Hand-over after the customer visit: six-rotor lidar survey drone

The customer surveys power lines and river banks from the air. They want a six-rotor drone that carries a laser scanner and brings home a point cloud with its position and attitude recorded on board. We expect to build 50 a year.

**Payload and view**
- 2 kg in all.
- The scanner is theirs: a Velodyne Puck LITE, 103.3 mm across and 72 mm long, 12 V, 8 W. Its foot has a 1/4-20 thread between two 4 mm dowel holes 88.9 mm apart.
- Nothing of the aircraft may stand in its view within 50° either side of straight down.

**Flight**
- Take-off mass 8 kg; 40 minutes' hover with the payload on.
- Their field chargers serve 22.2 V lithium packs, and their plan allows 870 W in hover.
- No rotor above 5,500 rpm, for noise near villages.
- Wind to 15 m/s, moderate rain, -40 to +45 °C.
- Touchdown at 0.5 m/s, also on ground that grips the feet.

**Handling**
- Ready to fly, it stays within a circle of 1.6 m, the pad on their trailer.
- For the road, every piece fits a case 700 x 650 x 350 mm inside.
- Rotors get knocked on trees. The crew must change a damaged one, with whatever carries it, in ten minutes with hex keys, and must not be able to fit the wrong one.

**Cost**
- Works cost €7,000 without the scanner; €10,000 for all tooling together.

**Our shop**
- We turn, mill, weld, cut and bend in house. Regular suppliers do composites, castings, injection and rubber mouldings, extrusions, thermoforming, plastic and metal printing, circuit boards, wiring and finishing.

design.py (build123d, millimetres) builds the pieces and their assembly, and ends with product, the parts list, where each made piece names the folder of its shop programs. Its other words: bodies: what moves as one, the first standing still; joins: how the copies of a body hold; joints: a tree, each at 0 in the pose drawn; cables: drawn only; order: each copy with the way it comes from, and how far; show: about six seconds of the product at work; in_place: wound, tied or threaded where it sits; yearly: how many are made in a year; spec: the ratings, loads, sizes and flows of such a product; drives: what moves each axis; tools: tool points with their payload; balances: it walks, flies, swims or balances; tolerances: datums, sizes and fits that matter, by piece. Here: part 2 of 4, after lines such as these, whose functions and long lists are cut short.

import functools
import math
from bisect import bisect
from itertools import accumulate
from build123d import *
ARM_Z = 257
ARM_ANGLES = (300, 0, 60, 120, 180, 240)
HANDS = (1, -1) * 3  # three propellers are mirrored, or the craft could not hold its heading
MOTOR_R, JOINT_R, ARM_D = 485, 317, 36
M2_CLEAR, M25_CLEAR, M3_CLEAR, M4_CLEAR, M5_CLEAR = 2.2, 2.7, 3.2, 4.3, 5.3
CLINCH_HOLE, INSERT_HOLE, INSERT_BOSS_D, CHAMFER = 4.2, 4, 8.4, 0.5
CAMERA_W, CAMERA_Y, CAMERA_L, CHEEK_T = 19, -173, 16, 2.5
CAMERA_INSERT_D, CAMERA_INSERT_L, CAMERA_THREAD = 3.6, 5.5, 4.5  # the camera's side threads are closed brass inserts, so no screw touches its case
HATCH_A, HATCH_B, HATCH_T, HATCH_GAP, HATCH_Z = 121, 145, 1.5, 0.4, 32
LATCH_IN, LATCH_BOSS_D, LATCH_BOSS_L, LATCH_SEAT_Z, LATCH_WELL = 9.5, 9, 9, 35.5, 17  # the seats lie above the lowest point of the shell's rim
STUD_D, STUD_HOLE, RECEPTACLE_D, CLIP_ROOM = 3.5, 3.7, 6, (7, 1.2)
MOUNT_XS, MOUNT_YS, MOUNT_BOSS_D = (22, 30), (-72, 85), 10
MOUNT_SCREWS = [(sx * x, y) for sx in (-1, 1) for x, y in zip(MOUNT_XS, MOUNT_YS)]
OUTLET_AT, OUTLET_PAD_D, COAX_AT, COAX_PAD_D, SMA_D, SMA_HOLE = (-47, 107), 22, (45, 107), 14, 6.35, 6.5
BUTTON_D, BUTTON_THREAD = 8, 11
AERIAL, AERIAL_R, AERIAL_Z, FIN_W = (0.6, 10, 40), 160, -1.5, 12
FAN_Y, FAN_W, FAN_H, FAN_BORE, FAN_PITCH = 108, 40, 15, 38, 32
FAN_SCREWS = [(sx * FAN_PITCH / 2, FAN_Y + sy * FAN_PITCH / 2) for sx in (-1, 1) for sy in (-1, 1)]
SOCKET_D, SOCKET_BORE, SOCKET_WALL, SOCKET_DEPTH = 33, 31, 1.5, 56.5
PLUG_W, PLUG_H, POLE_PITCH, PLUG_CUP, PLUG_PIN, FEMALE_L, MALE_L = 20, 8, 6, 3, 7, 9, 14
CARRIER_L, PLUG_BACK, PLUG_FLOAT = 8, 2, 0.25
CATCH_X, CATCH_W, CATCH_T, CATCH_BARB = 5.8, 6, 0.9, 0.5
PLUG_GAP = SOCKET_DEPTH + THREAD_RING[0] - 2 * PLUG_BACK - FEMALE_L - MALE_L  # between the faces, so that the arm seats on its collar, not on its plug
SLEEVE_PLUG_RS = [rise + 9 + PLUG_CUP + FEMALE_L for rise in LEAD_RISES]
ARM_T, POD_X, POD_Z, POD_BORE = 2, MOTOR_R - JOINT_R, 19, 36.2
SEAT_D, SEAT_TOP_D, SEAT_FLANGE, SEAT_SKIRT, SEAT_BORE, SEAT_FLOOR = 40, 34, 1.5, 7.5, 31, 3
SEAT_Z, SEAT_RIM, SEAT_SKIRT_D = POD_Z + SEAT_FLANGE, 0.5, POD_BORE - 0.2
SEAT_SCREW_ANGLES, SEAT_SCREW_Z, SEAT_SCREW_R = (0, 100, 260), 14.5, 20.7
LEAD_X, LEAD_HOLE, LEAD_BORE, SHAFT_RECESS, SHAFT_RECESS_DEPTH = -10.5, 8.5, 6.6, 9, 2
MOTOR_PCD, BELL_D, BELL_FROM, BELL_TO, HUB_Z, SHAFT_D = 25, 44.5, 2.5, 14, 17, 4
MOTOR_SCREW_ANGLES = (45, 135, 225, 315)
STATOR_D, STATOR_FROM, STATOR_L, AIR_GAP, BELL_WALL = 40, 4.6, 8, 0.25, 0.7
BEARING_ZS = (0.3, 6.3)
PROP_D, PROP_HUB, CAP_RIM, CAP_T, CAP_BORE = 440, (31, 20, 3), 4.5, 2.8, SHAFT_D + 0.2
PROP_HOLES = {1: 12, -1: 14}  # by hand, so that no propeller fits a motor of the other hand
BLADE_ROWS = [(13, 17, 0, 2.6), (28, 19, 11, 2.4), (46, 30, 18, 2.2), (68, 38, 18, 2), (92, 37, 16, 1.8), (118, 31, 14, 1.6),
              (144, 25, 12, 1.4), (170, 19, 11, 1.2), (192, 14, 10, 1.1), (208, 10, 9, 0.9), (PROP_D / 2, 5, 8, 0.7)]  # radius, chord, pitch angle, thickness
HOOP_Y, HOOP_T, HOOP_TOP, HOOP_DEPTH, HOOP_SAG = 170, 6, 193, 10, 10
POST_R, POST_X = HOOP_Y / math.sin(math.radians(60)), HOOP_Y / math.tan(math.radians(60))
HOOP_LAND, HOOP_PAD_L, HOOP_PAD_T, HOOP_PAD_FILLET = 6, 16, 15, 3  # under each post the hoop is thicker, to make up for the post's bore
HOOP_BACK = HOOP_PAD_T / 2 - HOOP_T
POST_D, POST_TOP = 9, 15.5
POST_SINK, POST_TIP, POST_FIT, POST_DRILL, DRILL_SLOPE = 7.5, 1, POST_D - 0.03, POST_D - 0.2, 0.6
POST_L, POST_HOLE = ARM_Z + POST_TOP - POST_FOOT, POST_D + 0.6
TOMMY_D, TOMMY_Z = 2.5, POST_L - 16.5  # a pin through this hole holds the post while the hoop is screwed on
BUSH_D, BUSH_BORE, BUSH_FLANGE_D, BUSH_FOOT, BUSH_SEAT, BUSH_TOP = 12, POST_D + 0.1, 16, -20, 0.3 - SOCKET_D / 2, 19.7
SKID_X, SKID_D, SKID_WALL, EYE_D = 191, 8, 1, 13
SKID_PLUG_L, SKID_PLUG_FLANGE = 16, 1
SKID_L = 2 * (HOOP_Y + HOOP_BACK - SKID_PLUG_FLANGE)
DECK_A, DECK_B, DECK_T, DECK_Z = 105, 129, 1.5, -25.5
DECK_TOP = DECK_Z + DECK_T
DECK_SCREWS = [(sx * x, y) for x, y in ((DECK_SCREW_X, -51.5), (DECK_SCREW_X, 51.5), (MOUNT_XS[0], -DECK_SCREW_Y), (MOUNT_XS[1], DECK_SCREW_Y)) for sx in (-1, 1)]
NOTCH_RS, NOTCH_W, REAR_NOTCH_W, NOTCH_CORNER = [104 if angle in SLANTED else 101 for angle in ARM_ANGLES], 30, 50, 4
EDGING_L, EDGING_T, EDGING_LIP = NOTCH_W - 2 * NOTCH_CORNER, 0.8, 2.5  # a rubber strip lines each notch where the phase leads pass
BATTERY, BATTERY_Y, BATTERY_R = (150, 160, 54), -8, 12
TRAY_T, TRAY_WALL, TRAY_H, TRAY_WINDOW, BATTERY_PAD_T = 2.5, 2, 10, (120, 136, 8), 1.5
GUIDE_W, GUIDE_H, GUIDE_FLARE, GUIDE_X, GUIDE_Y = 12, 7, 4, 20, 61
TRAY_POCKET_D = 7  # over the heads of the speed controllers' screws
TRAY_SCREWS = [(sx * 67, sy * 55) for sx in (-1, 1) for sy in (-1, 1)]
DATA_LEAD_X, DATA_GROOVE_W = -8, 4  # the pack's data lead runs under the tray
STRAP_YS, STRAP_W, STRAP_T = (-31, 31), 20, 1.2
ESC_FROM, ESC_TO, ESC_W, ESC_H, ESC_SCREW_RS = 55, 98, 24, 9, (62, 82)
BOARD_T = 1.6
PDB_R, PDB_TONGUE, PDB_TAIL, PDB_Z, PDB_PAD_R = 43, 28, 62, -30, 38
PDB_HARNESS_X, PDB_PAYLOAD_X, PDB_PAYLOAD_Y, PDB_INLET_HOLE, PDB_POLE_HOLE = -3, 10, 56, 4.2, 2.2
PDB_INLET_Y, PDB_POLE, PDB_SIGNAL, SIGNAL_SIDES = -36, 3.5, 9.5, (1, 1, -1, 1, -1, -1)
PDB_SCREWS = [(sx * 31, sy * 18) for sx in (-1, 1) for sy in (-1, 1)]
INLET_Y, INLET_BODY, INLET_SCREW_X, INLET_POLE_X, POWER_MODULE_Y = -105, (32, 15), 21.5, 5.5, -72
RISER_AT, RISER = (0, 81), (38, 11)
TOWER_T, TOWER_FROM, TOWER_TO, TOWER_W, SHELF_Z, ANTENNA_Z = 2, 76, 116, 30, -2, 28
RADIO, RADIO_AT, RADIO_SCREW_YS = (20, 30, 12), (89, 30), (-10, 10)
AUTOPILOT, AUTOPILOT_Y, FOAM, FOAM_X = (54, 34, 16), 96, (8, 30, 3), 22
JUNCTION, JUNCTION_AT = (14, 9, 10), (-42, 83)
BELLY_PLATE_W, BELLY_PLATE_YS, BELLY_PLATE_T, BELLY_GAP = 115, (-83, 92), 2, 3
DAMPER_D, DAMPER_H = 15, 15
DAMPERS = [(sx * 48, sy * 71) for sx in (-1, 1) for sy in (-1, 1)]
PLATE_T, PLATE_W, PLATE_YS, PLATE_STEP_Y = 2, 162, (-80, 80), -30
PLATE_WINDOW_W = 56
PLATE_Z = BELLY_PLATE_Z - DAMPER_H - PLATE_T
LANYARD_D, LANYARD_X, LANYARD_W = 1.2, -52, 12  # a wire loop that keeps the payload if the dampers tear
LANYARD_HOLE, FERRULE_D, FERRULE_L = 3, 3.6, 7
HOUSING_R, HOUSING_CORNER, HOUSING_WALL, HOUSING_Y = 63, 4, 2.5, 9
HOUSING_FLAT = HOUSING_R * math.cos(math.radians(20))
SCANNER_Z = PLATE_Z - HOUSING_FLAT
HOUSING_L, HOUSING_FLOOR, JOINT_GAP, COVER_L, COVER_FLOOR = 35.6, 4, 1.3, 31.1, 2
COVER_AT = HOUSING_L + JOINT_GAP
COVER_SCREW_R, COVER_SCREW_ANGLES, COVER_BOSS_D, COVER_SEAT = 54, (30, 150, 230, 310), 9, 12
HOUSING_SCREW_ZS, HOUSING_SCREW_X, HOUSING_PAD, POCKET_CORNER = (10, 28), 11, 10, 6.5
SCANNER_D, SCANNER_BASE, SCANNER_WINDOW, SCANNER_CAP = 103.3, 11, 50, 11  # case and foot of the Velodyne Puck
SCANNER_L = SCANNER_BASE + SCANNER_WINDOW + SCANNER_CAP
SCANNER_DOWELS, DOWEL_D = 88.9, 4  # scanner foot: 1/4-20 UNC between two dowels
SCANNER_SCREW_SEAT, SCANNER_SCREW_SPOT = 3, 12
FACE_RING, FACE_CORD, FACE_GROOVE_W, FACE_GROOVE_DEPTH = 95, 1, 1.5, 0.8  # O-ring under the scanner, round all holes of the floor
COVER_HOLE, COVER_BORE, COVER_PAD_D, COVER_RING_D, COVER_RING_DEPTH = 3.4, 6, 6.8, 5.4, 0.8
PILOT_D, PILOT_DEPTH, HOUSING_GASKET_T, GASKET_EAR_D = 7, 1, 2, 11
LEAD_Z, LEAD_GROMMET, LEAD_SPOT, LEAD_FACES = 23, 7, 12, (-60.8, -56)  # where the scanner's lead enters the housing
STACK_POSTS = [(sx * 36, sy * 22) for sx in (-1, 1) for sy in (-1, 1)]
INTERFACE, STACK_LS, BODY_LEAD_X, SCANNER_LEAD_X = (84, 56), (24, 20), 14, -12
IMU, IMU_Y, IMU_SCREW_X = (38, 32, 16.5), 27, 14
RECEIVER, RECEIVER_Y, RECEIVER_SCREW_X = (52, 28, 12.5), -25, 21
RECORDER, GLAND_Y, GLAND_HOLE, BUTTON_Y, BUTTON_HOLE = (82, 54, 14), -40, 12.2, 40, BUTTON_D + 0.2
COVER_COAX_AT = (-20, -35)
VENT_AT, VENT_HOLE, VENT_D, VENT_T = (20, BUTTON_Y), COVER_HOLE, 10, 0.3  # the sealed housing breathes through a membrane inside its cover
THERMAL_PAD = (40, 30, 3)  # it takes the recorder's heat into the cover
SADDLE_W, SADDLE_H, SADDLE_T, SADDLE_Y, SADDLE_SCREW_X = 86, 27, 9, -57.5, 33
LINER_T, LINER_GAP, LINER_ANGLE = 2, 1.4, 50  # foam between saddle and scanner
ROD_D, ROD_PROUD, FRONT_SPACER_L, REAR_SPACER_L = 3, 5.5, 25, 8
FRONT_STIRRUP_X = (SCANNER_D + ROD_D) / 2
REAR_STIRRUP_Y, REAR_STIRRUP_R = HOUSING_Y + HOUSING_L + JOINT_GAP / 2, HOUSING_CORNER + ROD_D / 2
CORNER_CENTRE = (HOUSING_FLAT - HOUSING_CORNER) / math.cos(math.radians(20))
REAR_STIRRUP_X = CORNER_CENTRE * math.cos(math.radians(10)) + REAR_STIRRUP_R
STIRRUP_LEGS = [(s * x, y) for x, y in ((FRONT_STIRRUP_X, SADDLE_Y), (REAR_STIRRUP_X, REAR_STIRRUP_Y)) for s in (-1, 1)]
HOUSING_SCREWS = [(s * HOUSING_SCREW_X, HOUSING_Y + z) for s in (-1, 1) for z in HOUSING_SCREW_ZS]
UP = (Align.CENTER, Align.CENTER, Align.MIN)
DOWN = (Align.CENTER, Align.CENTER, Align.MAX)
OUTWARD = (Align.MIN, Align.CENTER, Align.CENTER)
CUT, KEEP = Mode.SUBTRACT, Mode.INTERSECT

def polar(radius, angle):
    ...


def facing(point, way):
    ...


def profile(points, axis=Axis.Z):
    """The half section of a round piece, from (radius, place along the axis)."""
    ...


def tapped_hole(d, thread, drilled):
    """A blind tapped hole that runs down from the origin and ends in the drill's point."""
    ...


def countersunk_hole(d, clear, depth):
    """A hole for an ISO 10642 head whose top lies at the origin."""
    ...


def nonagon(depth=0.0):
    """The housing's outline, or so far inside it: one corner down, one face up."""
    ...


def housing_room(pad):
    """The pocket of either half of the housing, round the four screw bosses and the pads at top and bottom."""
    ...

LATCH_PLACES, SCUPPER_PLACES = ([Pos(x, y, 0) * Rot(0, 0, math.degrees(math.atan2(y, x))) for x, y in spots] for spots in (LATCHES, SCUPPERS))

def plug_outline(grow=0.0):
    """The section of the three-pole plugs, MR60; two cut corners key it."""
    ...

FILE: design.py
def make_motor_seat():
    skirt, foot = SEAT_SKIRT_D / 2, -SEAT_FLANGE - SEAT_SKIRT
    with BuildPart() as seat:
        revolve(profile([(0, 0), (SEAT_TOP_D / 2, 0), (SEAT_D / 2, SEAT_RIM - SEAT_FLANGE), (SEAT_D / 2, -SEAT_FLANGE), (skirt, -SEAT_FLANGE), (skirt, foot + CHAMFER),
                         (skirt - CHAMFER, foot), (SEAT_BORE / 2, foot), (SEAT_BORE / 2, -SEAT_FLOOR), (0, -SEAT_FLOOR)]), Axis.Z)
        Cylinder(SHAFT_RECESS / 2, SHAFT_RECESS_DEPTH, align=DOWN, mode=CUT)
        with BuildSketch():
            with Locations(*[polar(MOTOR_PCD / 2, angle) for angle in MOTOR_SCREW_ANGLES]):
                Circle(M3_CLEAR / 2)
            with Locations((LEAD_X, 0)):
                Circle(LEAD_HOLE / 2)
        extrude(amount=-SEAT_FLOOR, mode=CUT)
        for angle in SEAT_SCREW_ANGLES:
            with Locations(Pos(0, 0, SEAT_SCREW_Z - SEAT_Z) * Rot(0, 0, angle) * Rot(0, 90, 0)):
                Cylinder(1.25, SEAT_D, align=UP, mode=CUT)
    return seat.part


def propeller_cap(hand):
    hole = PROP_HOLES[hand] / 2
    rim = hole + CAP_RIM
    with BuildPart() as cap:
        revolve(profile([(CAP_BORE / 2, 0), (rim, 0), (rim, CAP_T - CHAMFER), (rim - CHAMFER, CAP_T), (CAP_BORE / 2, CAP_T)]), Axis.Z)
        with Locations(*[(s * hole, 0, CAP_T) for s in (-1, 1)]):
            add(countersunk_hole(3, M3_CLEAR, 5), mode=CUT)
    return cap.part


def make_propeller_cap_ccw():
    return propeller_cap(1)


def make_propeller_cap_cw():
    return propeller_cap(-1)


# ---------------------------------------------------------------- landing gear

FOOT_THREAD, FOOT_DRILLED, HEAD_THREAD, HEAD_DRILLED, POST_LEAD = 9.8, 11.2, 9, 11.5, 0.8
POST_END = [(POST_DRILL / 2 - POST_TIP / DRILL_SLOPE, 0), (POST_DRILL / 2 - CHAMFER, POST_TIP - CHAMFER * DRILL_SLOPE), (POST_FIT / 2, POST_TIP + CHAMFER),
            (POST_FIT / 2, POST_TIP + POST_SINK + 1), (POST_D / 2, POST_TIP + POST_SINK + 2)]  # cone, lead-in and fit, as (radius, height)


def make_gear_bush():  # it passes through both walls of the arm socket, bears on it with its flange, and holds the post over 35 mm
    bush, bore, flange = BUSH_D / 2, BUSH_BORE / 2, BUSH_FLANGE_D / 2
    with BuildPart() as part:
        revolve(profile([(bore + CHAMFER, BUSH_FOOT), (flange, BUSH_FOOT), (flange, BUSH_SEAT), (bush, BUSH_SEAT), (bush, BUSH_TOP - CHAMFER), (bush - CHAMFER, BUSH_TOP),
                         (0, BUSH_TOP), (0, POST_TOP), (bore, POST_TOP), (bore, BUSH_FOOT + CHAMFER)]), Axis.Z)
        with Locations((0, 0, BUSH_TOP)):
            add(countersunk_hole(4, M4_CLEAR, 6), mode=CUT)
    return part.part


def make_gear_post():
    with BuildPart() as post:
        revolve(profile([(0, 0), *POST_END, (POST_D / 2, POST_L - POST_LEAD), (POST_D / 2 - POST_LEAD, POST_L), (0, POST_L)]), Axis.Z)
        with Locations(facing((0, 0, 0), (0, 0, -1))):
            add(tapped_hole(5, FOOT_THREAD, FOOT_DRILLED), mode=CUT)
        with Locations((0, 0, POST_L)):
            add(tapped_hole(4, HEAD_THREAD, HEAD_DRILLED), mode=CUT)
        with Locations((0, 0, TOMMY_Z)):
            Cylinder(TOMMY_D / 2, 2 * POST_D, rotation=(0, 90, 0), mode=CUT)
    return post.part


# the hoop's outer and inner edge: height at the post, radius and angle of the shoulder, x and y of the knee, x of the foot
HOOP_EDGES = ((HOOP_TOP, 55, 50, 177.5, 115.5, SKID_X + 3), (HOOP_TOP - HOOP_DEPTH, 46, 48, 170, 113.5, SKID_X - 3))


def hoop_edge(top, radius, turn, knee_x, knee_y, foot):
    """Half of an edge, from the middle to the eye, with y up from the floor."""
    with BuildLine(mode=Mode.PRIVATE):
        sag = TangentArc((0, top - HOOP_SAG), ((POST_X - HOOP_LAND) / 2, top - HOOP_SAG / 2), tangent=(1, 0))
        rise = TangentArc(sag @ 1, (POST_X - HOOP_LAND, top), tangent=sag % 1)
        seat = Line(rise @ 1, (POST_X + HOOP_LAND, top))
        shoulder = JernArc(seat @ 1, (1, 0), radius, -turn)
        thigh = TangentArc(shoulder @ 1, (knee_x, knee_y), tangent=shoulder % 1)
        shin = TangentArc(thigh @ 1, (foot, EYE_D / 2), tangent=thigh % 1)
    return [curve.edge() for curve in (sag, rise, seat, shoulder, thigh, shin)]


def hoop_outline():
    """The hoop's face: it sags between the posts and tapers to an eye at each foot."""
    outer, inner = (hoop_edge(*sizes) for sizes in HOOP_EDGES)
    with BuildSketch() as outline:
        with BuildLine():
            add(outer + inner)
            Line(outer[0] @ 0, inner[0] @ 0)
            Line(outer[-1] @ 1, inner[-1] @ 1)
        make_face()
        with Locations((SKID_X, EYE_D / 2)):
            Circle(EYE_D / 2)
        fillet(outline.vertices().filter_by_position(Axis.Y, EYE_D / 2 + 1, EYE_D), 14)
        mirror(about=Plane.YZ)
    return outline.sketch


def make_hoop():
    """z runs outward from the plane of the posts; the pads stand on the inner face."""
    with BuildPart() as hoop:
        extrude(hoop_outline(), HOOP_PAD_T / 2, dir=(0, 0, 1), both=True)
        with BuildSketch(Plane.XZ), Locations((0, HOOP_BACK)), GridLocations(2 * POST_X, 0, 3, 1):
            RectangleRounded(2 * POST_X - HOOP_PAD_L, 3 * HOOP_T, HOOP_PAD_FILLET, align=(Align.CENTER, Align.MAX))
        extrude(amount=-2 * HOOP_TOP, both=True, mode=CUT)
        with Locations(*[(s * SKID_X, EYE_D / 2) for s in (-1, 1)]):
            Cylinder(M3_CLEAR / 2, HOOP_PAD_T, align=UP, mode=CUT)
        with Locations(*[facing((s * POST_X, HOOP_TOP - POST_SINK, 0), (0, 1, 0)) for s in (-1, 1)]):
            add(make_round((0, -DRILL_SLOPE * POST_DRILL / 2), (POST_DRILL / 2, 0), (POST_D / 2, 0), (POST_D / 2, HOOP_DEPTH), (0, HOOP_DEPTH)), mode=CUT)
            Cylinder(M5_CLEAR / 2, HOOP_DEPTH, mode=CUT)
    return hoop.part


def make_skid():
    with BuildPart() as skid:
        with BuildSketch():
            Circle(SKID_D / 2)
            Circle(SKID_D / 2 - SKID_WALL, mode=CUT)
        extrude(amount=SKID_L / 2, both=True)
    return skid.part


SKID_PLUG_D, SKID_PLUG_THREAD, SKID_PLUG_DRILLED = SKID_D - 2 * SKID_WALL - 0.2, 8, 11


def make_skid_plug():
    with BuildPart() as plug:
        revolve(profile([(0, 0), (SKID_D / 2, 0), (SKID_D / 2, -SKID_PLUG_FLANGE), (SKID_PLUG_D / 2, -SKID_PLUG_FLANGE),
                         (SKID_PLUG_D / 2, CHAMFER - SKID_PLUG_L), (SKID_PLUG_D / 2 - CHAMFER, -SKID_PLUG_L), (0, -SKID_PLUG_L)]), Axis.Z)
        add(tapped_hole(3, SKID_PLUG_THREAD, SKID_PLUG_DRILLED), mode=CUT)
    return plug.part


# ---------------------------------------------------------------- deck

ESC_SCREWS = [polar(r, angle) for angle in ARM_ANGLES for r in ESC_SCREW_RS]
RADIO_HOLES = [(s * RADIO_AT[0], RADIO_AT[1] + y) for s in (-1, 1) for y in RADIO_SCREW_YS]
INLET_SCREWS = [(s * INLET_SCREW_X, INLET_Y) for s in (-1, 1)]
NOTCHES = [Rot(0, 0, angle) * Pos(radius, 0) for angle, radius in zip(ARM_ANGLES, NOTCH_RS)]


def make_deck():
    with BuildPart() as deck:
        with BuildSketch():
            Ellipse(DECK_A, DECK_B)
            for angle, notch in zip(ARM_ANGLES, NOTCHES):  # for the phase leads; at the rear the belly's leads come up too
                with Locations(notch):
                    RectangleRounded(40, REAR_NOTCH_W if 0 < angle < 180 else NOTCH_W, NOTCH_CORNER, align=(Align.MIN, Align.CENTER), mode=CUT)
            with Locations(*DECK_SCREWS, *ESC_SCREWS, *FAN_SCREWS, *RADIO_HOLES):
                Circle(M3_CLEAR / 2 + 0.1, mode=CUT)
            with Locations(*PDB_SCREWS, *TRAY_SCREWS, *INLET_SCREWS):
                Circle(CLINCH_HOLE / 2, mode=CUT)
            with Locations(*[(s * (BATTERY[0] + STRAP_T) / 2, y) for s in (-1, 1) for y in STRAP_YS]):
                SlotOverall(STRAP_W + 4, 3, rotation=90, mode=CUT)
            with Locations(RISER_AT):
                RectangleRounded(*RISER, 5, mode=CUT)
            with Locations((0, INLET_Y)):
                RectangleRounded(*(side + 0.6 for side in INLET_BODY), 2, mode=CUT)
            with Locations((0, FAN_Y)):
                Circle(FAN_BORE / 2, mode=CUT)
            Circle(28, mode=CUT)
            with Locations(*[polar(56, angle) for angle in (30, 150, 210, 330)], (0, 52)):
                Circle(16, mode=CUT)
            with Locations((0, -44)):
                Circle(11, mode=CUT)
        extrude(amount=DECK_T)
    return deck.part


def make_avionics_tower():  # it turns the fan's air forward, and carries the flight controller and, above it, the survey antenna
    cowl, under, middle = FAN_BORE / 2 + 1.6, SHELF_Z - TOWER_T, (TOWER_FROM + TOWER_TO) / 2
    with BuildPart() as tower:
        with BuildSketch(Plane.XY.offset(DECK_TOP)):
            with Locations((0, FAN_Y)):
                Circle(cowl)
                Circle(FAN_BORE / 2, mode=CUT)
                Rectangle(2 * FAN_W, FAN_W, align=(Align.CENTER, Align.MAX), mode=CUT)
            with Locations(*FAN_SCREWS):
                Circle(INSERT_BOSS_D / 2)
        extrude(amount=SHELF_Z - DECK_TOP)
        with BuildSketch(Plane.XY.offset(under)):
            with Locations((0, middle)):
                RectangleRounded(AUTOPILOT[0], TOWER_TO - TOWER_FROM, 3)
            with Locations((0, FAN_Y)):
                Circle(cowl)
            with Locations((0, RISER_AT[1] + 2)):
                SlotOverall(26, 7, mode=CUT)
        extrude(amount=TOWER_T)
        with Locations(*[(0, y, SHELF_Z) for y in (TOWER_FROM + TOWER_T / 2, TOWER_TO - TOWER_T / 2)]):
            Box(TOWER_W, TOWER_T, ANTENNA_Z - SHELF_Z, align=UP)
        with Locations((0, middle, ANTENNA_Z)):
            Box(TOWER_W, TOWER_TO - TOWER_FROM, TOWER_T, align=DOWN)
        with Locations(*[(x, y, DECK_TOP) for x, y in FAN_SCREWS]):
            Cylinder(INSERT_HOLE / 2, 10, align=UP, mode=CUT)
    return tower.part


def make_foam_pad():
    with BuildPart() as pad:
        with BuildSketch():
            RectangleRounded(*FOAM[:2], 2)
        extrude(amount=FOAM[2])
    return pad.part


def make_battery_tray():
    width, length, _ = BATTERY
    with BuildPart() as tray:
        with BuildSketch():
            with Locations((0, BATTERY_Y)):
                RectangleRounded(width + 1 + 2 * TRAY_WALL, length + 1 + 2 * TRAY_WALL, BATTERY_R + 0.5 + TRAY_WALL)
                RectangleRounded(*TRAY_WINDOW, mode=CUT)
        extrude(amount=TRAY_H)
        with BuildSketch(Plane.XY.offset(TRAY_T)):
            with Locations((0, BATTERY_Y)):
                RectangleRounded(width + 1, length + 1, BATTERY_R + 0.5)
        extrude(amount=TRAY_H, mode=CUT)
        with Locations(*[(s * (width / 2 + 4), 0) for s in (-1, 1)]):  # the sides are open for the straps
            Box(9, 2 * STRAP_YS[1] + STRAP_W + 6, TRAY_H, align=UP, mode=CUT)
        for turn, wall, places in ((0, width, GUIDE_Y), (90, length, GUIDE_X), (180, width, GUIDE_Y), (270, length, GUIDE_X)):  # flared guides lead the pack home
            for along in (-places, places):
                with BuildSketch(Plane(Pos(0, BATTERY_Y, TRAY_H) * Rot(0, 0, turn) * Pos((wall + 1) / 2, along, 0) * Rot(90, 0, 0))):
                    Polygon((0, 0), (TRAY_WALL, 0), (TRAY_WALL + GUIDE_FLARE, GUIDE_H), (GUIDE_FLARE, GUIDE_H), align=None)
                extrude(amount=GUIDE_W / 2, both=True)
        with Locations(*ESC_SCREWS):
            Cylinder(TRAY_POCKET_D / 2, TRAY_T, align=UP, mode=CUT)
        with Locations(*[(x, y) for x, y in ESC_SCREWS if y > BATTERY_Y + TRAY_WINDOW[1] / 2]):  # the two rear pockets run out under the wall
            Box(TRAY_POCKET_D, TRAY_POCKET_D, TRAY_T, align=(Align.CENTER, Align.MIN, Align.MIN), mode=CUT)
        with Locations(*NOTCHES), Locations((-EDGING_LIP - 0.5, 0, 0)):  # room for the edge strips
            Box(EDGING_L / 2, EDGING_L + 1, EDGING_T + 0.4, align=(Align.MIN, Align.CENTER, Align.MIN), mode=CUT)
        with Locations((DATA_LEAD_X, BATTERY_Y, 0)):
            Box(DATA_GROOVE_W, 2 * length, TRAY_T, align=UP, mode=CUT)
        with Locations(*[(x, y, TRAY_T - 0.1) for x, y in TRAY_SCREWS]):
            add(countersunk_hole(3, M3_CLEAR + 0.2, 5), mode=CUT)
    return tray.part


def make_battery_pad():  # keeps the pack off the screw heads
    with BuildPart() as pad:
        with BuildSketch():
            RectangleRounded(BATTERY[0] - 1, BATTERY[1] - 1, BATTERY_R)
        extrude(amount=BATTERY_PAD_T)
    return pad.part


def make_distribution_board():
    with BuildPart() as board:
        with BuildSketch() as outline:
            Circle(PDB_R)
            Rectangle(PDB_TONGUE, PDB_TAIL, align=(Align.CENTER, Align.MIN))
            fillet(outline.vertices().filter_by_position(Axis.Y, 1, PDB_TAIL), 2)
            with Locations(*PDB_SCREWS):
                Circle(M3_CLEAR / 2, mode=CUT)
            with Locations((INLET_POLE_X, PDB_INLET_Y), (-INLET_POLE_X, PDB_INLET_Y)):
                Circle(PDB_INLET_HOLE / 2, mode=CUT)
            with PolarLocations(PDB_PAD_R, len(ARM_ANGLES)), Locations((0, PDB_POLE), (0, -PDB_POLE)):
                Circle(PDB_POLE_HOLE / 2, mode=CUT)
        extrude(amount=BOARD_T)
    return board.part


# ---------------------------------------------------------------- payload

def make_belly_plate():
    front, rear = BELLY_PLATE_YS
    with BuildPart() as plate:
        with BuildSketch():
            with Locations((0, front)):
                RectangleRounded(BELLY_PLATE_W, rear - front, 3, align=(Align.CENTER, Align.MIN))
            with Locations(*MOUNT_SCREWS, *DAMPERS):
                Circle(M4_CLEAR / 2 + 0.1, mode=CUT)
            with Locations(*[(LANYARD_X, s * LANYARD_W / 2) for s in (-1, 1)]):
                Circle(LANYARD_HOLE / 2, mode=CUT)
            with Locations((0, 5)):
                RectangleRounded(76, 116, 14, mode=CUT)
        extrude(amount=BELLY_PLATE_T)
    return plate.part


def make_payload_plate():
    front, rear = PLATE_YS
    with BuildPart() as plate:
        with BuildSketch() as outline:
            half = [(BELLY_PLATE_W / 2, front), (BELLY_PLATE_W / 2, PLATE_STEP_Y - 12), (PLATE_W / 2, PLATE_STEP_Y), (PLATE_W / 2, rear)]
            Polygon(*half, *[(-x, y) for x, y in half[::-1]], align=None)
            fillet(outline.vertices(), 3)
            with Locations(*DAMPERS, *HOUSING_SCREWS, *[(s * SADDLE_SCREW_X, SADDLE_Y) for s in (-1, 1)]):
                Circle(M4_CLEAR / 2 + 0.1, mode=CUT)
            with Locations(*STIRRUP_LEGS):
                Circle(ROD_D / 2 + 0.3, mode=CUT)
            with Locations(*[(s * MOUNT_XS[0], MOUNT_YS[0]) for s in (-1, 1)]):  # the key passes here to the mounting screws
                Circle(4.5, mode=CUT)
            with Locations(*[(LANYARD_X, s * (LANYARD_W + LANYARD_HOLE - LANYARD_D) / 2) for s in (-1, 1)]):  # the loop hugs the web between them
                Circle(LANYARD_HOLE / 2, mode=CUT)
            for y, length in ((-20, 46), (59, 24)):  # windows over scanner and housing
                with Locations((0, y)):
                    RectangleRounded(PLATE_WINDOW_W, length, 10, mode=CUT)
        extrude(amount=PLATE_T)
    return plate.part


SADDLE_THREAD, SADDLE_DRILLED = 9, 12


def make_scanner_saddle():
    """x across, y up from the scanner's axis."""
    with BuildPart() as saddle:
        with BuildSketch() as outline:
            with Locations((0, HOUSING_FLAT)):
                Rectangle(SADDLE_W, SADDLE_H, align=(Align.CENTER, Align.MAX))
            Circle(SCANNER_D / 2 + LINER_GAP, mode=CUT)
        extrude(amount=SADDLE_T / 2, both=True)
        with Locations(*[facing((s * SADDLE_SCREW_X, HOUSING_FLAT, 0), (0, 1, 0)) for s in (-1, 1)]):
            add(tapped_hole(4, SADDLE_THREAD, SADDLE_DRILLED), mode=CUT)
    return saddle.part


def stirrup(corners, radius):
    """A U of rod through corners (x, y up from the scanner's axis), threaded at both ends."""
    with BuildPart() as rod:
        with BuildLine() as path:
            if len(corners) > 2:
                FilletPolyline((corners[0][0], STIRRUP_TOP), *corners, (corners[-1][0], STIRRUP_TOP), radius=radius)
            else:
                Line((corners[0][0], STIRRUP_TOP), corners[0])
                ThreePointArc(corners[0], (0, -radius), corners[1])
                Line(corners[1], (corners[1][0], STIRRUP_TOP))
        with BuildSketch(Plane(origin=(corners[0][0], STIRRUP_TOP, 0), z_dir=(0, -1, 0))):
            Circle(ROD_D / 2)
        sweep(path=path.wire())
    return rod.part


STIRRUP_TOP = HOUSING_FLAT + PLATE_T + ROD_PROUD
REAR_STIRRUP_KNEE = -CORNER_CENTRE * math.sin(math.radians(10)) - REAR_STIRRUP_R * math.tan(math.radians(15))
REAR_STIRRUP_CORNERS = [(REAR_STIRRUP_X, REAR_STIRRUP_KNEE), *(polar((HOUSING_FLAT + ROD_D / 2) / math.cos(math.radians(20)), angle) for angle in (-50, -90, -130)),
                        (-REAR_STIRRUP_X, REAR_STIRRUP_KNEE)]


def make_front_stirrup():
    return stirrup([(FRONT_STIRRUP_X, 0), (-FRONT_STIRRUP_X, 0)], FRONT_STIRRUP_X)


def make_rear_stirrup():
    return stirrup(REAR_STIRRUP_CORNERS, REAR_STIRRUP_R)


COVER_SCREWS = [polar(COVER_SCREW_R, angle) for angle in COVER_SCREW_ANGLES]
UNIT_SCREWS = [(s * x, y) for x, y in ((IMU_SCREW_X, IMU_Y), (RECEIVER_SCREW_X, RECEIVER_Y)) for s in (-1, 1)]
COVER_PORTS = {"button": ((0, BUTTON_Y), BUTTON_HOLE), "antenna socket": (COVER_COAX_AT, SMA_HOLE), "gland": ((0, GLAND_Y), GLAND_HOLE)}
COVER_PAD_L = JOINT_GAP + PILOT_DEPTH

LEAD_PLACE = facing((0, LEAD_FACES[0], LEAD_Z), (0, -1, 0))
SCANNER_SCREW_HOLE, BOSS_THREAD, BOSS_DRILLED, PAD_THREAD, PAD_DRILLED = 6.6, 8.5, 11, 7.1, 8.2


def make_navigation_housing():
    with BuildPart() as housing:
        extrude(nonagon(), HOUSING_L)
        extrude(Pos(0, 0, HOUSING_FLOOR) * housing_room(HOUSING_PAD), HOUSING_L, dir=(0, 0, 1), mode=CUT)
        with BuildSketch():
            Circle(SCANNER_SCREW_HOLE / 2)
            with Locations((SCANNER_DOWELS / 2, 0), (-SCANNER_DOWELS / 2, 0)):
                Circle(DOWEL_D / 2)
            with Locations(*STACK_POSTS, *UNIT_SCREWS):
                Circle(1.5)
        extrude(amount=HOUSING_FLOOR, mode=CUT)
        with Locations((0, 0, SCANNER_SCREW_SEAT)):
            Cylinder(SCANNER_SCREW_SPOT / 2, HOUSING_FLOOR, align=UP, mode=CUT)
        with BuildSketch():
            Circle((FACE_RING + FACE_CORD + FACE_GROOVE_W) / 2)
            Circle((FACE_RING + FACE_CORD - FACE_GROOVE_W) / 2, mode=CUT)
        extrude(amount=FACE_GROOVE_DEPTH, mode=CUT)
        with Locations(*[(x, y, HOUSING_L - PILOT_DEPTH) for x, y in COVER_SCREWS]):
            Cylinder(PILOT_D / 2, PILOT_DEPTH, align=UP, mode=CUT)
            add(tapped_hole(3, BOSS_THREAD, BOSS_DRILLED), mode=CUT)
        with Locations(*[facing((x, HOUSING_FLAT, y - HOUSING_Y), (0, 1, 0)) for x, y in HOUSING_SCREWS]):
            add(tapped_hole(4, PAD_THREAD, PAD_DRILLED), mode=CUT)
        with Locations(LEAD_PLACE):
            Cylinder(LEAD_SPOT / 2, 4, align=UP, mode=CUT)
            Cylinder(LEAD_GROMMET / 2, 12, mode=CUT)
    return housing.part


def make_housing_cover():
    """z from the joint face; four pads seat in the housing, locate the cover and set the gasket's squeeze, and each holds an O-ring round its screw."""
    with BuildPart() as cover:
        extrude(nonagon(), COVER_L)
        extrude(housing_room(0), COVER_L - COVER_FLOOR, dir=(0, 0, 1), mode=CUT)
        with Locations(*[(x, y, -COVER_PAD_L) for x, y in COVER_SCREWS]):
            Cylinder(COVER_PAD_D / 2, COVER_PAD_L, align=UP)
            Cylinder(COVER_RING_D / 2, COVER_RING_DEPTH, align=UP, mode=CUT)
            Cylinder(COVER_HOLE / 2, 2 * COVER_L, align=UP, mode=CUT)
        with Locations(*[(x, y, COVER_SEAT - JOINT_GAP) for x, y in COVER_SCREWS]):
            Cylinder(COVER_BORE / 2, COVER_L, align=UP, mode=CUT)
        for at, d in (*COVER_PORTS.values(), (VENT_AT, VENT_HOLE)):
            with Locations((*at, COVER_L)):
                Cylinder(d / 2, COVER_FLOOR, align=DOWN, mode=CUT)
    return cover.part


def make_housing_gasket():  # closed-cell foam, stuck to the housing's rim; its ears lie round the cover's pads
    with BuildPart() as gasket:
        with BuildSketch():
            add(nonagon())
            add(nonagon(HOUSING_WALL + 0.5), mode=CUT)
            with Locations(*COVER_SCREWS):
                Circle(GASKET_EAR_D / 2)
                Circle(PILOT_D / 2, mode=CUT)
        extrude(amount=HOUSING_GASKET_T)
    return gasket.part


def make_interface_board():
    with BuildPart() as board:
        with BuildSketch():
            RectangleRounded(*INTERFACE, 4)
            with Locations(*STACK_POSTS):
                Circle(M3_CLEAR / 2, mode=CUT)
        extrude(amount=BOARD_T)
    return board.part


# ---------------------------------------------------------------- bought: fasteners and small parts

SCREW_HEADS = {7380: {3: (5.7, 1.65), 4: (7.6, 2.2), 5: (9.5, 2.75)}, 4762: {2: (3.8, 2), 3: (5.5, 3), 6.35: (9.5, 6.35)},
               10642: {2.5: (5.6, 1.55), 3: (6.72, 1.86), 4: (8.96, 2.48)}}
HEX_KEYS = {2: 1.5, 2.5: 1.5, 3: 2, 4: 2.5, 5: 3, 6.35: 4.76}


@functools.cache
def make_screw(standard, d, length):
    (across, high), shank, tip = SCREW_HEADS[standard][d], d / 2, 0.12 * d
    rim, top = across / 2, 0 if standard == 10642 else high
    head = {7380: [(shank, 0), (rim, 0), (rim, 0.15 * high), (0.91 * rim, 0.4 * high), (0.7 * rim, 0.76 * high), (0.45 * rim, high)],
            4762: [(shank, 0), (rim, 0), (rim, 0.9 * high), (0.91 * rim, high)],
            10642: [(shank, -high), (rim, 0)]}[standard]
    with BuildPart() as screw:
        revolve(profile([(0, -length), (shank - tip, -length), (shank, tip - length), *head, (0, top)]), Axis.Z)
        with BuildSketch(Plane.XY.offset(top)):
            RegularPolygon(HEX_KEYS[d] / 2, 6, major_radius=False)
        extrude(amount=-0.55 * high, mode=CUT)
    return screw.part


def make_nut(d, flats, high, collar=0.0):
    with BuildPart() as nut:
        with BuildSketch():
            RegularPolygon(flats / 2, 6, major_radius=False)
        extrude(amount=high)
        if collar:
            Cylinder(flats / 2 - 0.2, high + collar, align=UP)
        Cylinder(d / 2, high + collar, align=UP, mode=CUT)
    return nut.part


def make_round(*half_section):
    """Any plain round part, from its half section."""
    with BuildPart() as part:
        revolve(profile(half_section), Axis.Z)
    return part.part


def make_sleeve(outer, bore, z0, z1):
    return make_round((bore / 2, z0), (outer / 2, z0), (outer / 2, z1), (bore / 2, z1))


def make_clinch_nut():
    return make_round((1.5, -0.9), (CLINCH_HOLE / 2, -0.9), (CLINCH_HOLE / 2, 0), (3.15, 0), (3.15, 1.5), (1.5, 1.5))


def make_dowel(d, length):  # h8, set in its reamed hole with retaining compound
    pin, end = d / 2 - 0.01, d / 10
    return make_round((0, 0), (pin - end, 0), (pin, end), (pin, length - end), (pin - end, length), (0, length))


def make_spacer(length, stud):
    """A hexagon spacer M3, tapped at the top and with a stud below."""
    with BuildPart() as spacer:
        with BuildSketch():
            RegularPolygon(2.75, 6, major_radius=False)
        extrude(amount=length)
        with Locations((0, 0, length)):
            Cylinder(1.5, 8, align=DOWN, mode=CUT)
        Cylinder(1.5, stud, align=DOWN)
    return spacer.part


STUD_L, STUD_NOTCH_Z, STUD_BARB, CLIP_D, CLIP_T = 12.5, -10, 0.6, 2.3, 0.6
CLIP_Z = HATCH_Z - LATCH_SEAT_Z - CLIP_T - 0.1


def make_hatch_stud():  # pushed in, it catches by two notches; a quarter turn of its bail, which folds flat, frees it
    stud = STUD_D / 2
    with BuildPart() as part:
        revolve(profile([(0, -STUD_L), (stud - 0.9, -STUD_L), (stud, 1.4 - STUD_L), (stud, CLIP_Z - 0.05), (CLIP_D / 2, CLIP_Z - 0.05), (CLIP_D / 2, CLIP_Z + CLIP_T),
                         (stud, CLIP_Z + CLIP_T), (stud, 0), (4.5, 0), (4.5, 2), (4, 2.4), (0, 2.4)]), Axis.Z)
        with Locations(*[(0, s * (stud + 0.3), STUD_NOTCH_Z) for s in (-1, 1)]):
            Box(STUD_D, 2 * (STUD_BARB + 0.4), 1, mode=CUT)
        with BuildSketch(Plane.XY.offset(0.6)):
            with Locations((3.2, 0)):
                RectangleRounded(8.6, 13, 3)
                RectangleRounded(6.2, 10.6, 1.8, mode=CUT)
        extrude(amount=1.2)
    return part.part


def make_stud_clip():
    with BuildPart() as clip:
        with BuildSketch():
            Circle(3)
            Circle(CLIP_D / 2, mode=CUT)
            Rectangle(3, 0.84 * CLIP_D, align=(Align.MIN, Align.CENTER), mode=CUT)
        extrude(amount=CLIP_T)
    return clip.part


def make_hatch_receptacle():  # its two spring lips catch the stud
    lips = LATCH_SEAT_Z + STUD_NOTCH_Z - (HATCH_Z - LATCH_BOSS_L)
    with BuildPart() as part:
        revolve(profile([(STUD_HOLE / 2, -1), (LATCH_BOSS_D / 2, -1), (LATCH_BOSS_D / 2, 0), (RECEPTACLE_D / 2, 0), (RECEPTACLE_D / 2, LATCH_BOSS_L - CLIP_ROOM[1]),
                         (STUD_HOLE / 2 + CHAMFER, LATCH_BOSS_L - CLIP_ROOM[1]), (STUD_HOLE / 2, LATCH_BOSS_L - CLIP_ROOM[1] - CHAMFER)]), Axis.Z)
        with Locations(*[(0, s * (STUD_D / 2 - STUD_BARB + 0.5), lips - 0.25) for s in (-1, 1)]):
            Box(3, 1, 0.5)
    return part.part


def make_grommet(hole, bore, panel):
    lip = hole / 2 + 0.7
    return make_round((bore / 2, 1), (lip, 1), (lip, 0), (hole / 2, 0), (hole / 2, -panel), (lip, -panel), (lip, -panel - 1), (bore / 2, -panel - 1))


def make_edge_strip():  # x from the sheet's edge, z from its underside
    with BuildPart() as strip:
        with BuildSketch(Plane.XZ), Locations((-EDGING_LIP, DECK_T / 2)):
            RectangleRounded(EDGING_LIP + EDGING_T, DECK_T + 2 * EDGING_T, 0.6, align=(Align.MIN, Align.CENTER))
            Rectangle(EDGING_LIP, DECK_T, align=(Align.MIN, Align.CENTER), mode=CUT)
        extrude(amount=EDGING_L / 2, both=True)
    return strip.part


def make_o_ring(bore, cord):
    with BuildPart() as ring:
        Torus((bore + cord) / 2, cord / 2)
    return ring.part


def make_damper():
    rim, waist = DAMPER_D / 2, DAMPER_D / 2 - 1.5
    return make_round((0, 5), (2, 5), (2, 0), (rim, 0), (rim, 2), (waist, 5), (waist, DAMPER_H - 5), (rim, DAMPER_H - 2), (rim, DAMPER_H), (2, DAMPER_H),
                      (2, DAMPER_H - 5), (0, DAMPER_H - 5))


def make_lanyard():
    """A loop of wire rope; it lies on the belly plate and hangs slack under the payload plate."""
    high = BELLY_PLATE_T + DAMPER_H + PLATE_T + 3
    with BuildPart() as lanyard:
        with BuildSketch(Plane.YZ, mode=Mode.PRIVATE) as loop, Locations((0, (LANYARD_D - high) / 2)):
            RectangleRounded(LANYARD_W, high, 2)
        with BuildSketch(Plane.XY.offset(-high / 2)), Locations((0, LANYARD_W / 2)):
            Circle(LANYARD_D / 2)
        sweep(path=loop.sketch.wire())
    return lanyard.part


def make_ferrule():
    with BuildPart() as ferrule:
        Cylinder(FERRULE_D / 2, FERRULE_L)
        Hole(LANYARD_D / 2)
    return ferrule.part


def make_push_button():
    with BuildPart() as button:
        revolve(profile([(0, -14), (3.4, -14), (3.4, -BUTTON_THREAD), (BUTTON_D / 2, -BUTTON_THREAD), (BUTTON_D / 2, 0), (5.5, 0), (5.5, 1), (4.5, 1.8), (3, 1.8),
                         (3, 3), (0, 3.3)]), Axis.Z)
        with Locations((-2, 0, -14), (2, 0, -14)):
            Box(2, 0.6, 5, align=DOWN)
    return button.part


def make_gland():
    with BuildPart() as gland:
        revolve(profile([(3, -8), (6, -8), (6, 5.5), (8.35, 5.5), (8.35, 16), (7.95, 17.1), (6, 22), (3, 22)]), Axis.Z)
        with BuildSketch():
            RegularPolygon(7.5, 6, major_radius=False)
            Circle(3, mode=CUT)
        extrude(amount=3.5)
    return gland.part


SMA_PITCH, SMA_THREAD, SMA_TAIL, SMA_NUT_T, SMA_GRIP, SMA_PLUG_L = 0.706, 15, 11, 2, 5, 16


def make_antenna_socket():  # SMA bulkhead, 1/4-36; its shoulder lies inside the panel
    with BuildPart() as socket:
        revolve(profile([(0, -SMA_THREAD), (SMA_D / 2, -SMA_THREAD), (SMA_D / 2, 0), (2, 0), (2, SMA_TAIL), (0, SMA_TAIL)]), Axis.Z)
        with BuildSketch():
            RegularPolygon(4, 6, major_radius=False)
        extrude(amount=3)
    return socket.part


def make_antenna_plug():
    with BuildPart() as plug:
        with BuildSketch(Plane.XY.offset(SMA_GRIP)):
            RegularPolygon(4, 6, major_radius=False)
        extrude(amount=-8)
        Cylinder(2.4, SMA_PLUG_L - SMA_GRIP, align=DOWN)
        Cylinder(SMA_D / 2, SMA_GRIP, align=UP, mode=CUT)
    return plug.part


def make_fan():  # frame, hub and blades as one piece
    with BuildPart() as fan:
        with BuildSketch():
            RectangleRounded(FAN_W, FAN_W, 3.5)
            Circle(FAN_BORE / 2, mode=CUT)
            with GridLocations(FAN_PITCH, FAN_PITCH, 2, 2):
                Circle(M3_CLEAR / 2 + 0.1, mode=CUT)
        extrude(amount=FAN_H)
        with Locations((0, 0, FAN_H)):
            Cylinder(9.5, FAN_H - 1, align=DOWN)
            Box(FAN_BORE + 1, 2, 1.5, align=DOWN)
            Box(2, FAN_BORE + 1, 1.5, align=DOWN)
        with Locations(*[Rot(0, 0, k * 72) * Pos(8, 0, FAN_H / 2 - 1) * Rot(50, 0, 0) for k in range(5)]):
            Box(10, 11, 0.8, align=OUTWARD)
    return fan.part


# ---------------------------------------------------------------- bought: motor, propeller, plugs

MOTOR_BASE_T, MOTOR_TUBE, MOTOR_BEARING = 3, 12, (9, 4)
MOTOR_TUBE_TOP, WINDING_FOOT, BELL_HUB_FOOT = BEARING_ZS[1] + MOTOR_BEARING[1], 3.4, 12


def make_motor_base():
    seat, long = MOTOR_BEARING[0] / 2, MOTOR_BEARING[1]
    with BuildPart() as base:
        revolve(profile([(seat, 0), (15.5, 0), (15.5, MOTOR_BASE_T), (MOTOR_TUBE / 2, MOTOR_BASE_T), (MOTOR_TUBE / 2, MOTOR_TUBE_TOP), (seat, MOTOR_TUBE_TOP),
                         (seat, BEARING_ZS[1]), (seat - 0.7, BEARING_ZS[1]), (seat - 0.7, BEARING_ZS[0] + long), (seat, BEARING_ZS[0] + long)]), Axis.Z)
        with BuildSketch():
            with Locations(*[polar(MOTOR_PCD / 2, angle) for angle in MOTOR_SCREW_ANGLES]):
                Circle(1.5)
            with Locations((LEAD_X - 3, 0)):
                SlotCenterToCenter(6, LEAD_HOLE + 1.8)
        extrude(amount=MOTOR_BASE_T, mode=CUT)
    return base.part


def make_motor_stator():  # twelve wound teeth on a ring
    with BuildPart() as stator:
        revolve(profile([(MOTOR_TUBE / 2, STATOR_FROM), (8, STATOR_FROM), (8, WINDING_FOOT), (13, WINDING_FOOT), (13, STATOR_FROM), (11, STATOR_FROM),
                         (11, MOTOR_TUBE_TOP), (MOTOR_TUBE / 2, MOTOR_TUBE_TOP)]), Axis.Z)
        with BuildSketch(Plane.XY.offset(STATOR_FROM)):
            with PolarLocations(10.5, 12):
                Polygon((0, -2.4), (7.6, -4.1), (10, -4.4), (10, 4.4), (7.6, 4.1), (0, 2.4), align=None)
            Circle(STATOR_D / 2, mode=KEEP)
        extrude(amount=STATOR_L)
    return stator.part


def make_motor_bell(hand):
    rim, shaft, hole = BELL_D / 2, SHAFT_D / 2, PROP_HOLES[hand] / 2
    with BuildPart() as bell:
        revolve(profile([(rim - BELL_WALL, BELL_FROM), (rim, BELL_FROM), (rim, BELL_TO), (12, HUB_Z - 1.2), (12, HUB_Z), (shaft, HUB_Z), (shaft, MOTOR_TUBE_TOP),
                         (2.8, MOTOR_TUBE_TOP), (2.8, BELL_HUB_FOOT), (hole + 3, BELL_HUB_FOOT), (hole + 3, BELL_TO + 0.4), (rim - BELL_WALL, BELL_TO - 0.9)]), Axis.Z)
        with BuildSketch(Plane.XY.offset(BELL_HUB_FOOT)):  # cooling windows and the propeller's threads
            with PolarLocations(16, 6, start_angle=30):
                RectangleRounded(5, 11, 2)
            with Locations((hole, 0), (-hole, 0)):
                Circle(1.5)
        extrude(amount=HUB_Z, mode=CUT)
    return bell.part


def make_motor_magnets():
    return make_sleeve(BELL_D - 2 * BELL_WALL, STATOR_D + 2 * AIR_GAP, STATOR_FROM - 0.3, STATOR_FROM + STATOR_L + 0.3)


def make_motor_shaft():  # with its circlip
    shaft, clip = SHAFT_D / 2, BEARING_ZS[0]
    top = HUB_Z + PROP_HUB[2] + CAP_T - 0.4
    return make_round((0, -1.2), (shaft, -1.2), (shaft, clip - 0.6), (3, clip - 0.6), (3, clip), (shaft, clip), (shaft, top - 0.4), (shaft - 0.4, top), (0, top))


def aerofoil(radius, chord, pitch, thick, hand):
    """A cambered section of a blade; its nose lies on the straight leading edge."""
    place = Plane.YZ.offset(radius).location * Pos(hand * (10 - radius / 25), 1) * Rot(0, 0, hand * pitch)
    shares = [(1 - math.cos(k * math.pi / 8)) / 2 for k in range(9)]
    upper, lower = ([(place * Pos(-hand * chord * s, 0.16 * chord * s * (1 - s) + side * ((thick - 0.3) * 1.3 * math.sqrt(s) * (1 - s) + 0.15 * s))).position
                     for s in shares] for side in (1, -1))
    points = upper[::-1] + lower[1:]
    return Wire([Edge.make_spline_approx(points, tol=0.01), Edge.make_line(points[-1], points[0])])


def make_propeller(hand):
    blade = Solid.make_loft([aerofoil(*row, hand) for row in BLADE_ROWS])
    with BuildPart() as propeller:
        with BuildSketch():
            RectangleRounded(*PROP_HUB[:2], 2)
            Circle(SHAFT_D / 2 + 0.02, mode=CUT)
            with Locations((PROP_HOLES[hand] / 2, 0), (-PROP_HOLES[hand] / 2, 0)):
                Circle(M3_CLEAR / 2, mode=CUT)
        extrude(amount=PROP_HUB[2])
        add([blade, blade.rotate(Axis.Z, 180)])
    return propeller.part


POLES = (-POLE_PITCH, 0, POLE_PITCH)


def make_arm_plug(male):  # x runs from its back to its face; the grooves are its grip
    length, pin = MALE_L if male else FEMALE_L, 1.75
    with BuildPart() as plug:
        extrude(plug_outline(), length)
        with Locations(*[(CATCH_X - 0.1, 0, s * PLUG_H / 2) for s in (-1, 1)]):
            Box(2.4, CATCH_W + 4, 2 * (CATCH_BARB + PLUG_FLOAT), align=OUTWARD, mode=CUT)
        with Locations(*[facing((0, y, 0), (1, 0, 0)) for y in POLES]):
            Cylinder(pin, PLUG_CUP, align=DOWN)
        with Locations(*[facing((length, y, 0), (1, 0, 0)) for y in POLES]):
            if male:
                add(make_round((0, 0), (pin + 0.01, 0), (pin + 0.01, PLUG_PIN - 1), (pin - 0.8, PLUG_PIN), (0, PLUG_PIN)))
            else:
                Cylinder(pin, PLUG_PIN, align=DOWN, mode=CUT)
    return plug.part


INLET_FOOT, INLET_TOP, INLET_FLANGE, INLET_NOSE, INLET_PLUG_L = -9.5, 14, 2.5, (29, 12, 9), 16


def make_battery_socket():
    with BuildPart() as socket:
        with BuildSketch(Plane.XY.offset(INLET_FOOT)):
            RectangleRounded(*INLET_BODY, 2)
        extrude(amount=INLET_TOP - INLET_FOOT)
        with BuildSketch():
            SlotCenterToCenter(2 * INLET_SCREW_X, 8)
            with Locations((INLET_SCREW_X, 0), (-INLET_SCREW_X, 0)):
                Circle(M3_CLEAR / 2, mode=CUT)
        extrude(amount=INLET_FLANGE)
        extrude(Pos(0, 0, INLET_TOP) * inlet_nose(), -INLET_NOSE[2], mode=CUT)
    return socket.part


def inlet_nose(tight=0.0):
    with BuildSketch() as nose:
        Rectangle(INLET_NOSE[0], INLET_NOSE[1] + tight)
        chamfer(nose.vertices().group_by(Axis.X)[-1], 2.5)
    return nose.sketch


def make_battery_plug():
    with BuildPart() as plug:
        with BuildSketch():
            RectangleRounded(*INLET_BODY, 2)
        extrude(amount=INLET_PLUG_L)
        extrude(inlet_nose(0.04), -INLET_NOSE[2])
    return plug.part


OUTLET_THREAD, OUTLET_TOP, OUTLET_MOUTH, OUTLET_PLUG_END = 12.5, 17.5, -10, -30


def make_payload_socket():
    with BuildPart() as socket:
        revolve(profile([(0, OUTLET_MOUTH), (6, OUTLET_MOUTH), (6, OUTLET_THREAD), (5, OUTLET_THREAD), (5, OUTLET_TOP), (0, OUTLET_TOP)]), Axis.Z)
        with BuildSketch():
            RegularPolygon(8, 6, major_radius=False)
        extrude(amount=-2.5)
    return socket.part


def make_payload_plug():
    return make_round((0, OUTLET_MOUTH), (6, OUTLET_MOUTH), (6, -3), (7.5, -3), (7.5, -15), (6.5, -16), (6.5, -24), (4, OUTLET_PLUG_END), (0, OUTLET_PLUG_END))


# ---------------------------------------------------------------- bought: battery, avionics and scanner

POWER_MODULE, ANTENNA_T, UNIT_THREAD, JUNCTION_NOSE = (34, 30, 10), 9, 5.5, (11, 6, 6)


def make_case(size, through=(), tapped=(), corner=3):
    """A cased unit that stands on z = 0, with holes for screws from above or threads for screws from below."""
    with BuildPart() as case:
        with BuildSketch():
            RectangleRounded(*size[:2], corner)
        extrude(amount=size[2])
        chamfer(case.edges().group_by(Axis.Z)[-1], 0.8)
        for at in through:
            with Locations(at):
                Cylinder(M3_CLEAR / 2, size[2], align=UP, mode=CUT)
        for at in tapped:
            with Locations(at):
                Cylinder(1.5, UNIT_THREAD, align=UP, mode=CUT)
    return case.part


ESC_MIDDLE = (ESC_FROM + ESC_TO) / 2
ESC_THREADS = [(r - ESC_MIDDLE, 0) for r in ESC_SCREW_RS]


def make_speed_controller():
    with BuildPart() as controller:
        add(make_case((ESC_TO - ESC_FROM, ESC_W, ESC_H), tapped=ESC_THREADS, corner=2))
        with Locations((0, 0, ESC_H)), GridLocations(0, 3.5, 1, 5):
            Box(ESC_TO - ESC_FROM - 10, 2, 2, align=DOWN, mode=CUT)
    return controller.part


RADIO_THREADS = [(0, y) for y in RADIO_SCREW_YS]


def junction_nose(tight=0.0):
    with BuildSketch() as nose:
        Rectangle(JUNCTION_NOSE[0], JUNCTION_NOSE[1] + tight)
        chamfer(nose.vertices().group_by(Axis.X)[-1], 1.5)
    return nose.sketch


def make_junction_socket():
    with BuildPart() as socket:
        Box(*JUNCTION, align=UP)
        extrude(Pos(0, 0, JUNCTION[2]) * junction_nose(), -JUNCTION_NOSE[2], mode=CUT)
    return socket.part


def make_junction_plug():
    with BuildPart() as plug:
        Box(*JUNCTION, align=UP)
        extrude(junction_nose(0.04), -JUNCTION_NOSE[2])
    return plug.part


def make_aerial():
    with BuildPart() as aerial:
        Box(*AERIAL, align=OUTWARD)
    return aerial.part


def make_antenna(d):
    return make_round((0, 0), (d / 2, 0), (d / 2, ANTENNA_T - 2), (d / 2 - 2, ANTENNA_T), (0, ANTENNA_T))


def make_saddle_liner():  # at its free thickness
    middle = (SCANNER_D + LINER_GAP) / 2
    with BuildPart() as liner:
        with BuildSketch():
            Circle(middle + LINER_T / 2)
            Circle(middle - LINER_T / 2, mode=CUT)
            Polygon((0, 0), polar(2 * SCANNER_D, 90 - LINER_ANGLE), polar(2 * SCANNER_D, 90 + LINER_ANGLE), align=None, mode=KEEP)
        extrude(amount=SADDLE_T / 2 - 0.5, both=True)
    return liner.part


def make_thermal_pad():  # at its free thickness
    with BuildPart() as pad:
        Box(*THERMAL_PAD)
    return pad.part


def make_membrane_vent():
    with BuildPart() as vent:
        Cylinder(VENT_D / 2, VENT_T, align=UP)
    return vent.part


CAMERA_SIDES = [facing((s * CAMERA_W / 2, 0, 0), (s, 0, 0)) for s in (-1, 1)]


def make_camera():
    with BuildPart() as camera:
        Box(CAMERA_W, CAMERA_L, CAMERA_W)
        fillet(camera.edges().filter_by(Axis.Y), 2)
        Cylinder(6, CAMERA_L / 2 + 11, rotation=(90, 0, 0), align=UP)
        with Locations(*CAMERA_SIDES):
            Cylinder(CAMERA_INSERT_D / 2, CAMERA_INSERT_L, align=DOWN, mode=CUT)
    return camera.part


def make_camera_insert():  # M2, closed at its inner end; the camera's maker moulds it into the case
    rim = CAMERA_INSERT_D / 2
    return make_round((0, -CAMERA_INSERT_L), (rim, -CAMERA_INSERT_L), (rim, 0), (1, 0), (1, -CAMERA_THREAD), (0, -CAMERA_THREAD))


def make_battery_strap():
    high = DECK_T + TRAY_T + BATTERY_PAD_T + BATTERY[2]
    with BuildPart() as strap:
        with BuildSketch(Plane.XZ), Locations((0, high / 2)):
            RectangleRounded(BATTERY[0] + 2 * STRAP_T, high + 2 * STRAP_T, 0.8 + STRAP_T)
            RectangleRounded(BATTERY[0], high, 0.8, mode=CUT)
        extrude(amount=STRAP_W / 2, both=True)
    return strap.part


SCANNER_THREAD, SCANNER_AXLE, SCANNER_BEARING, SCANNER_BEARING_ZS, SCANNER_DISC_Z = 7.1, 12, (21, 5), (12, 21), 24
SCANNER_LENS_Z, SCANNER_FRAME = 42, (62, 44, 30)


def make_scanner_base():
    rim, axle = SCANNER_D / 2, SCANNER_AXLE / 2
    with BuildPart() as base:
        revolve(profile([(0, SCANNER_THREAD), (6.35 / 2, SCANNER_THREAD), (6.35 / 2, 0), (rim - 0.6, 0), (rim, 0.6), (rim, SCANNER_BASE), (rim - 8, SCANNER_BASE),
                         (rim - 8, 3), (15, 3), (15, 10), (axle + 1.5, 10), (axle + 1.5, SCANNER_BEARING_ZS[0]), (axle, SCANNER_BEARING_ZS[0]),
                         (axle, SCANNER_BEARING_ZS[1] + SCANNER_BEARING[1]), (0, SCANNER_BEARING_ZS[1] + SCANNER_BEARING[1])]), Axis.Z)
        with BuildSketch():
            with Locations((SCANNER_DOWELS / 2, 0)):
                Circle(DOWEL_D / 2 + 0.03)
            with Locations((-SCANNER_DOWELS / 2, 0)):
                SlotCenterToCenter(0.8, DOWEL_D + 0.06)
        extrude(amount=5, mode=CUT)
    return base.part


def make_scanner_cap():
    rim, foot = SCANNER_D / 2, SCANNER_L - SCANNER_CAP
    with BuildPart() as cap:
        revolve(profile([(rim - 3, foot), (rim, foot), (rim, SCANNER_L), (0, SCANNER_L), (0, SCANNER_L - 2.5), (rim - 3, SCANNER_L - 2.5)]), Axis.Z)
        fillet(cap.edges().group_by(Axis.Z)[-1].filter_by(GeomType.CIRCLE), 1.2)
    return cap.part


def make_scanner_head():  # hub, magnet ring, disc and lens frame
    seat, (low, high) = SCANNER_BEARING[0] / 2, SCANNER_BEARING_ZS
    with BuildPart() as head:
        revolve(profile([(seat, low), (seat + 3, low), (seat + 3, SCANNER_DISC_Z), (28.5, SCANNER_DISC_Z), (28.5, 11), (32, 11), (32, SCANNER_DISC_Z), (44, SCANNER_DISC_Z),
                         (44, SCANNER_DISC_Z + 3), (seat, SCANNER_DISC_Z + 3), (seat, high), (seat - 1, high), (seat - 1, low + SCANNER_BEARING[1]),
                         (seat, low + SCANNER_BEARING[1])]), Axis.Z)
        with BuildSketch(Plane.XY.offset(SCANNER_DISC_Z + 3)):
            RectangleRounded(*SCANNER_FRAME[:2], 3)
            RectangleRounded(SCANNER_FRAME[0] - 6, SCANNER_FRAME[1] - 6, 1.5, mode=CUT)
        extrude(amount=SCANNER_FRAME[2])
    return head.part


def make_scanner_lens():
    return make_round((0, 0), (13, 0), (13, 9), (11, 9), (7, 11), (0, 12))


# ---------------------------------------------------------------- places

def downward(x, y, z):
    return Pos(x, y, z) * Rot(180, 0, 0)


BODY = Pos(0, 0, ARM_Z)
RADIALS = [BODY * Rot(0, 0, angle) for angle in ARM_ANGLES]
JOINTS = [radial * Pos(JOINT_R, 0, 0) for radial in RADIALS]
SEATS = [joint * Pos(POD_X, 0, SEAT_Z) for joint in JOINTS]
ROTORS = [seat * Rot(0, 0, 90) for seat in SEATS]
CAPS = [rotor * Pos(0, 0, HUB_Z + PROP_HUB[2]) for rotor in ROTORS]
SOCKET_PLUGS = [joint * Rot(90 - 90 * hand, 0, 0) * Pos(PLUG_BACK - SOCKET_DEPTH, 0, 0) for joint, hand in zip(JOINTS, HANDS)]  # the key is up for CCW, down for CW
SPIGOT_PLUGS = [place * Pos(FEMALE_L + PLUG_GAP + MALE_L, 0, 0) * Rot(0, 0, 180) for place in SOCKET_PLUGS]
SLEEVE_PLUGS = [radial * Pos(face + MALE_L, 0, 0) * Rot(0, 0, 180) for radial, face in zip(RADIALS, SLEEVE_PLUG_RS)]
HOOPS = [Rot(0, 0, turn) * Pos(0, -HOOP_Y, 0) * Rot(90, 0, 0) for turn in (0, 180)]
EYES = [hoop * Pos(s * SKID_X, EYE_D / 2, HOOP_BACK) for hoop in HOOPS for s in (-1, 1)]
NAV = Location(Plane((0, HOUSING_Y, SCANNER_Z), x_dir=(-1, 0, 0), z_dir=(0, 1, 0)))
SCANNER = NAV * Rot(0, 180, 0)
COVER_FACE, STACK_Z = COVER_AT + COVER_L, HOUSING_FLOOR + STACK_LS[0]
RECORDER_Z = STACK_Z + BOARD_T + STACK_LS[1]
AUTOPILOT_Z, TRAY_Z, PLATE_TOP = SHELF_Z + FOAM[2], DECK_TOP + TRAY_T, PLATE_Z + PLATE_T
STUDS = [BODY * place for place in LATCH_PLACES]
QUARTERS = [BODY * Rot(flip, 0, turn) for flip in (0, 180) for turn in (0, 180)]
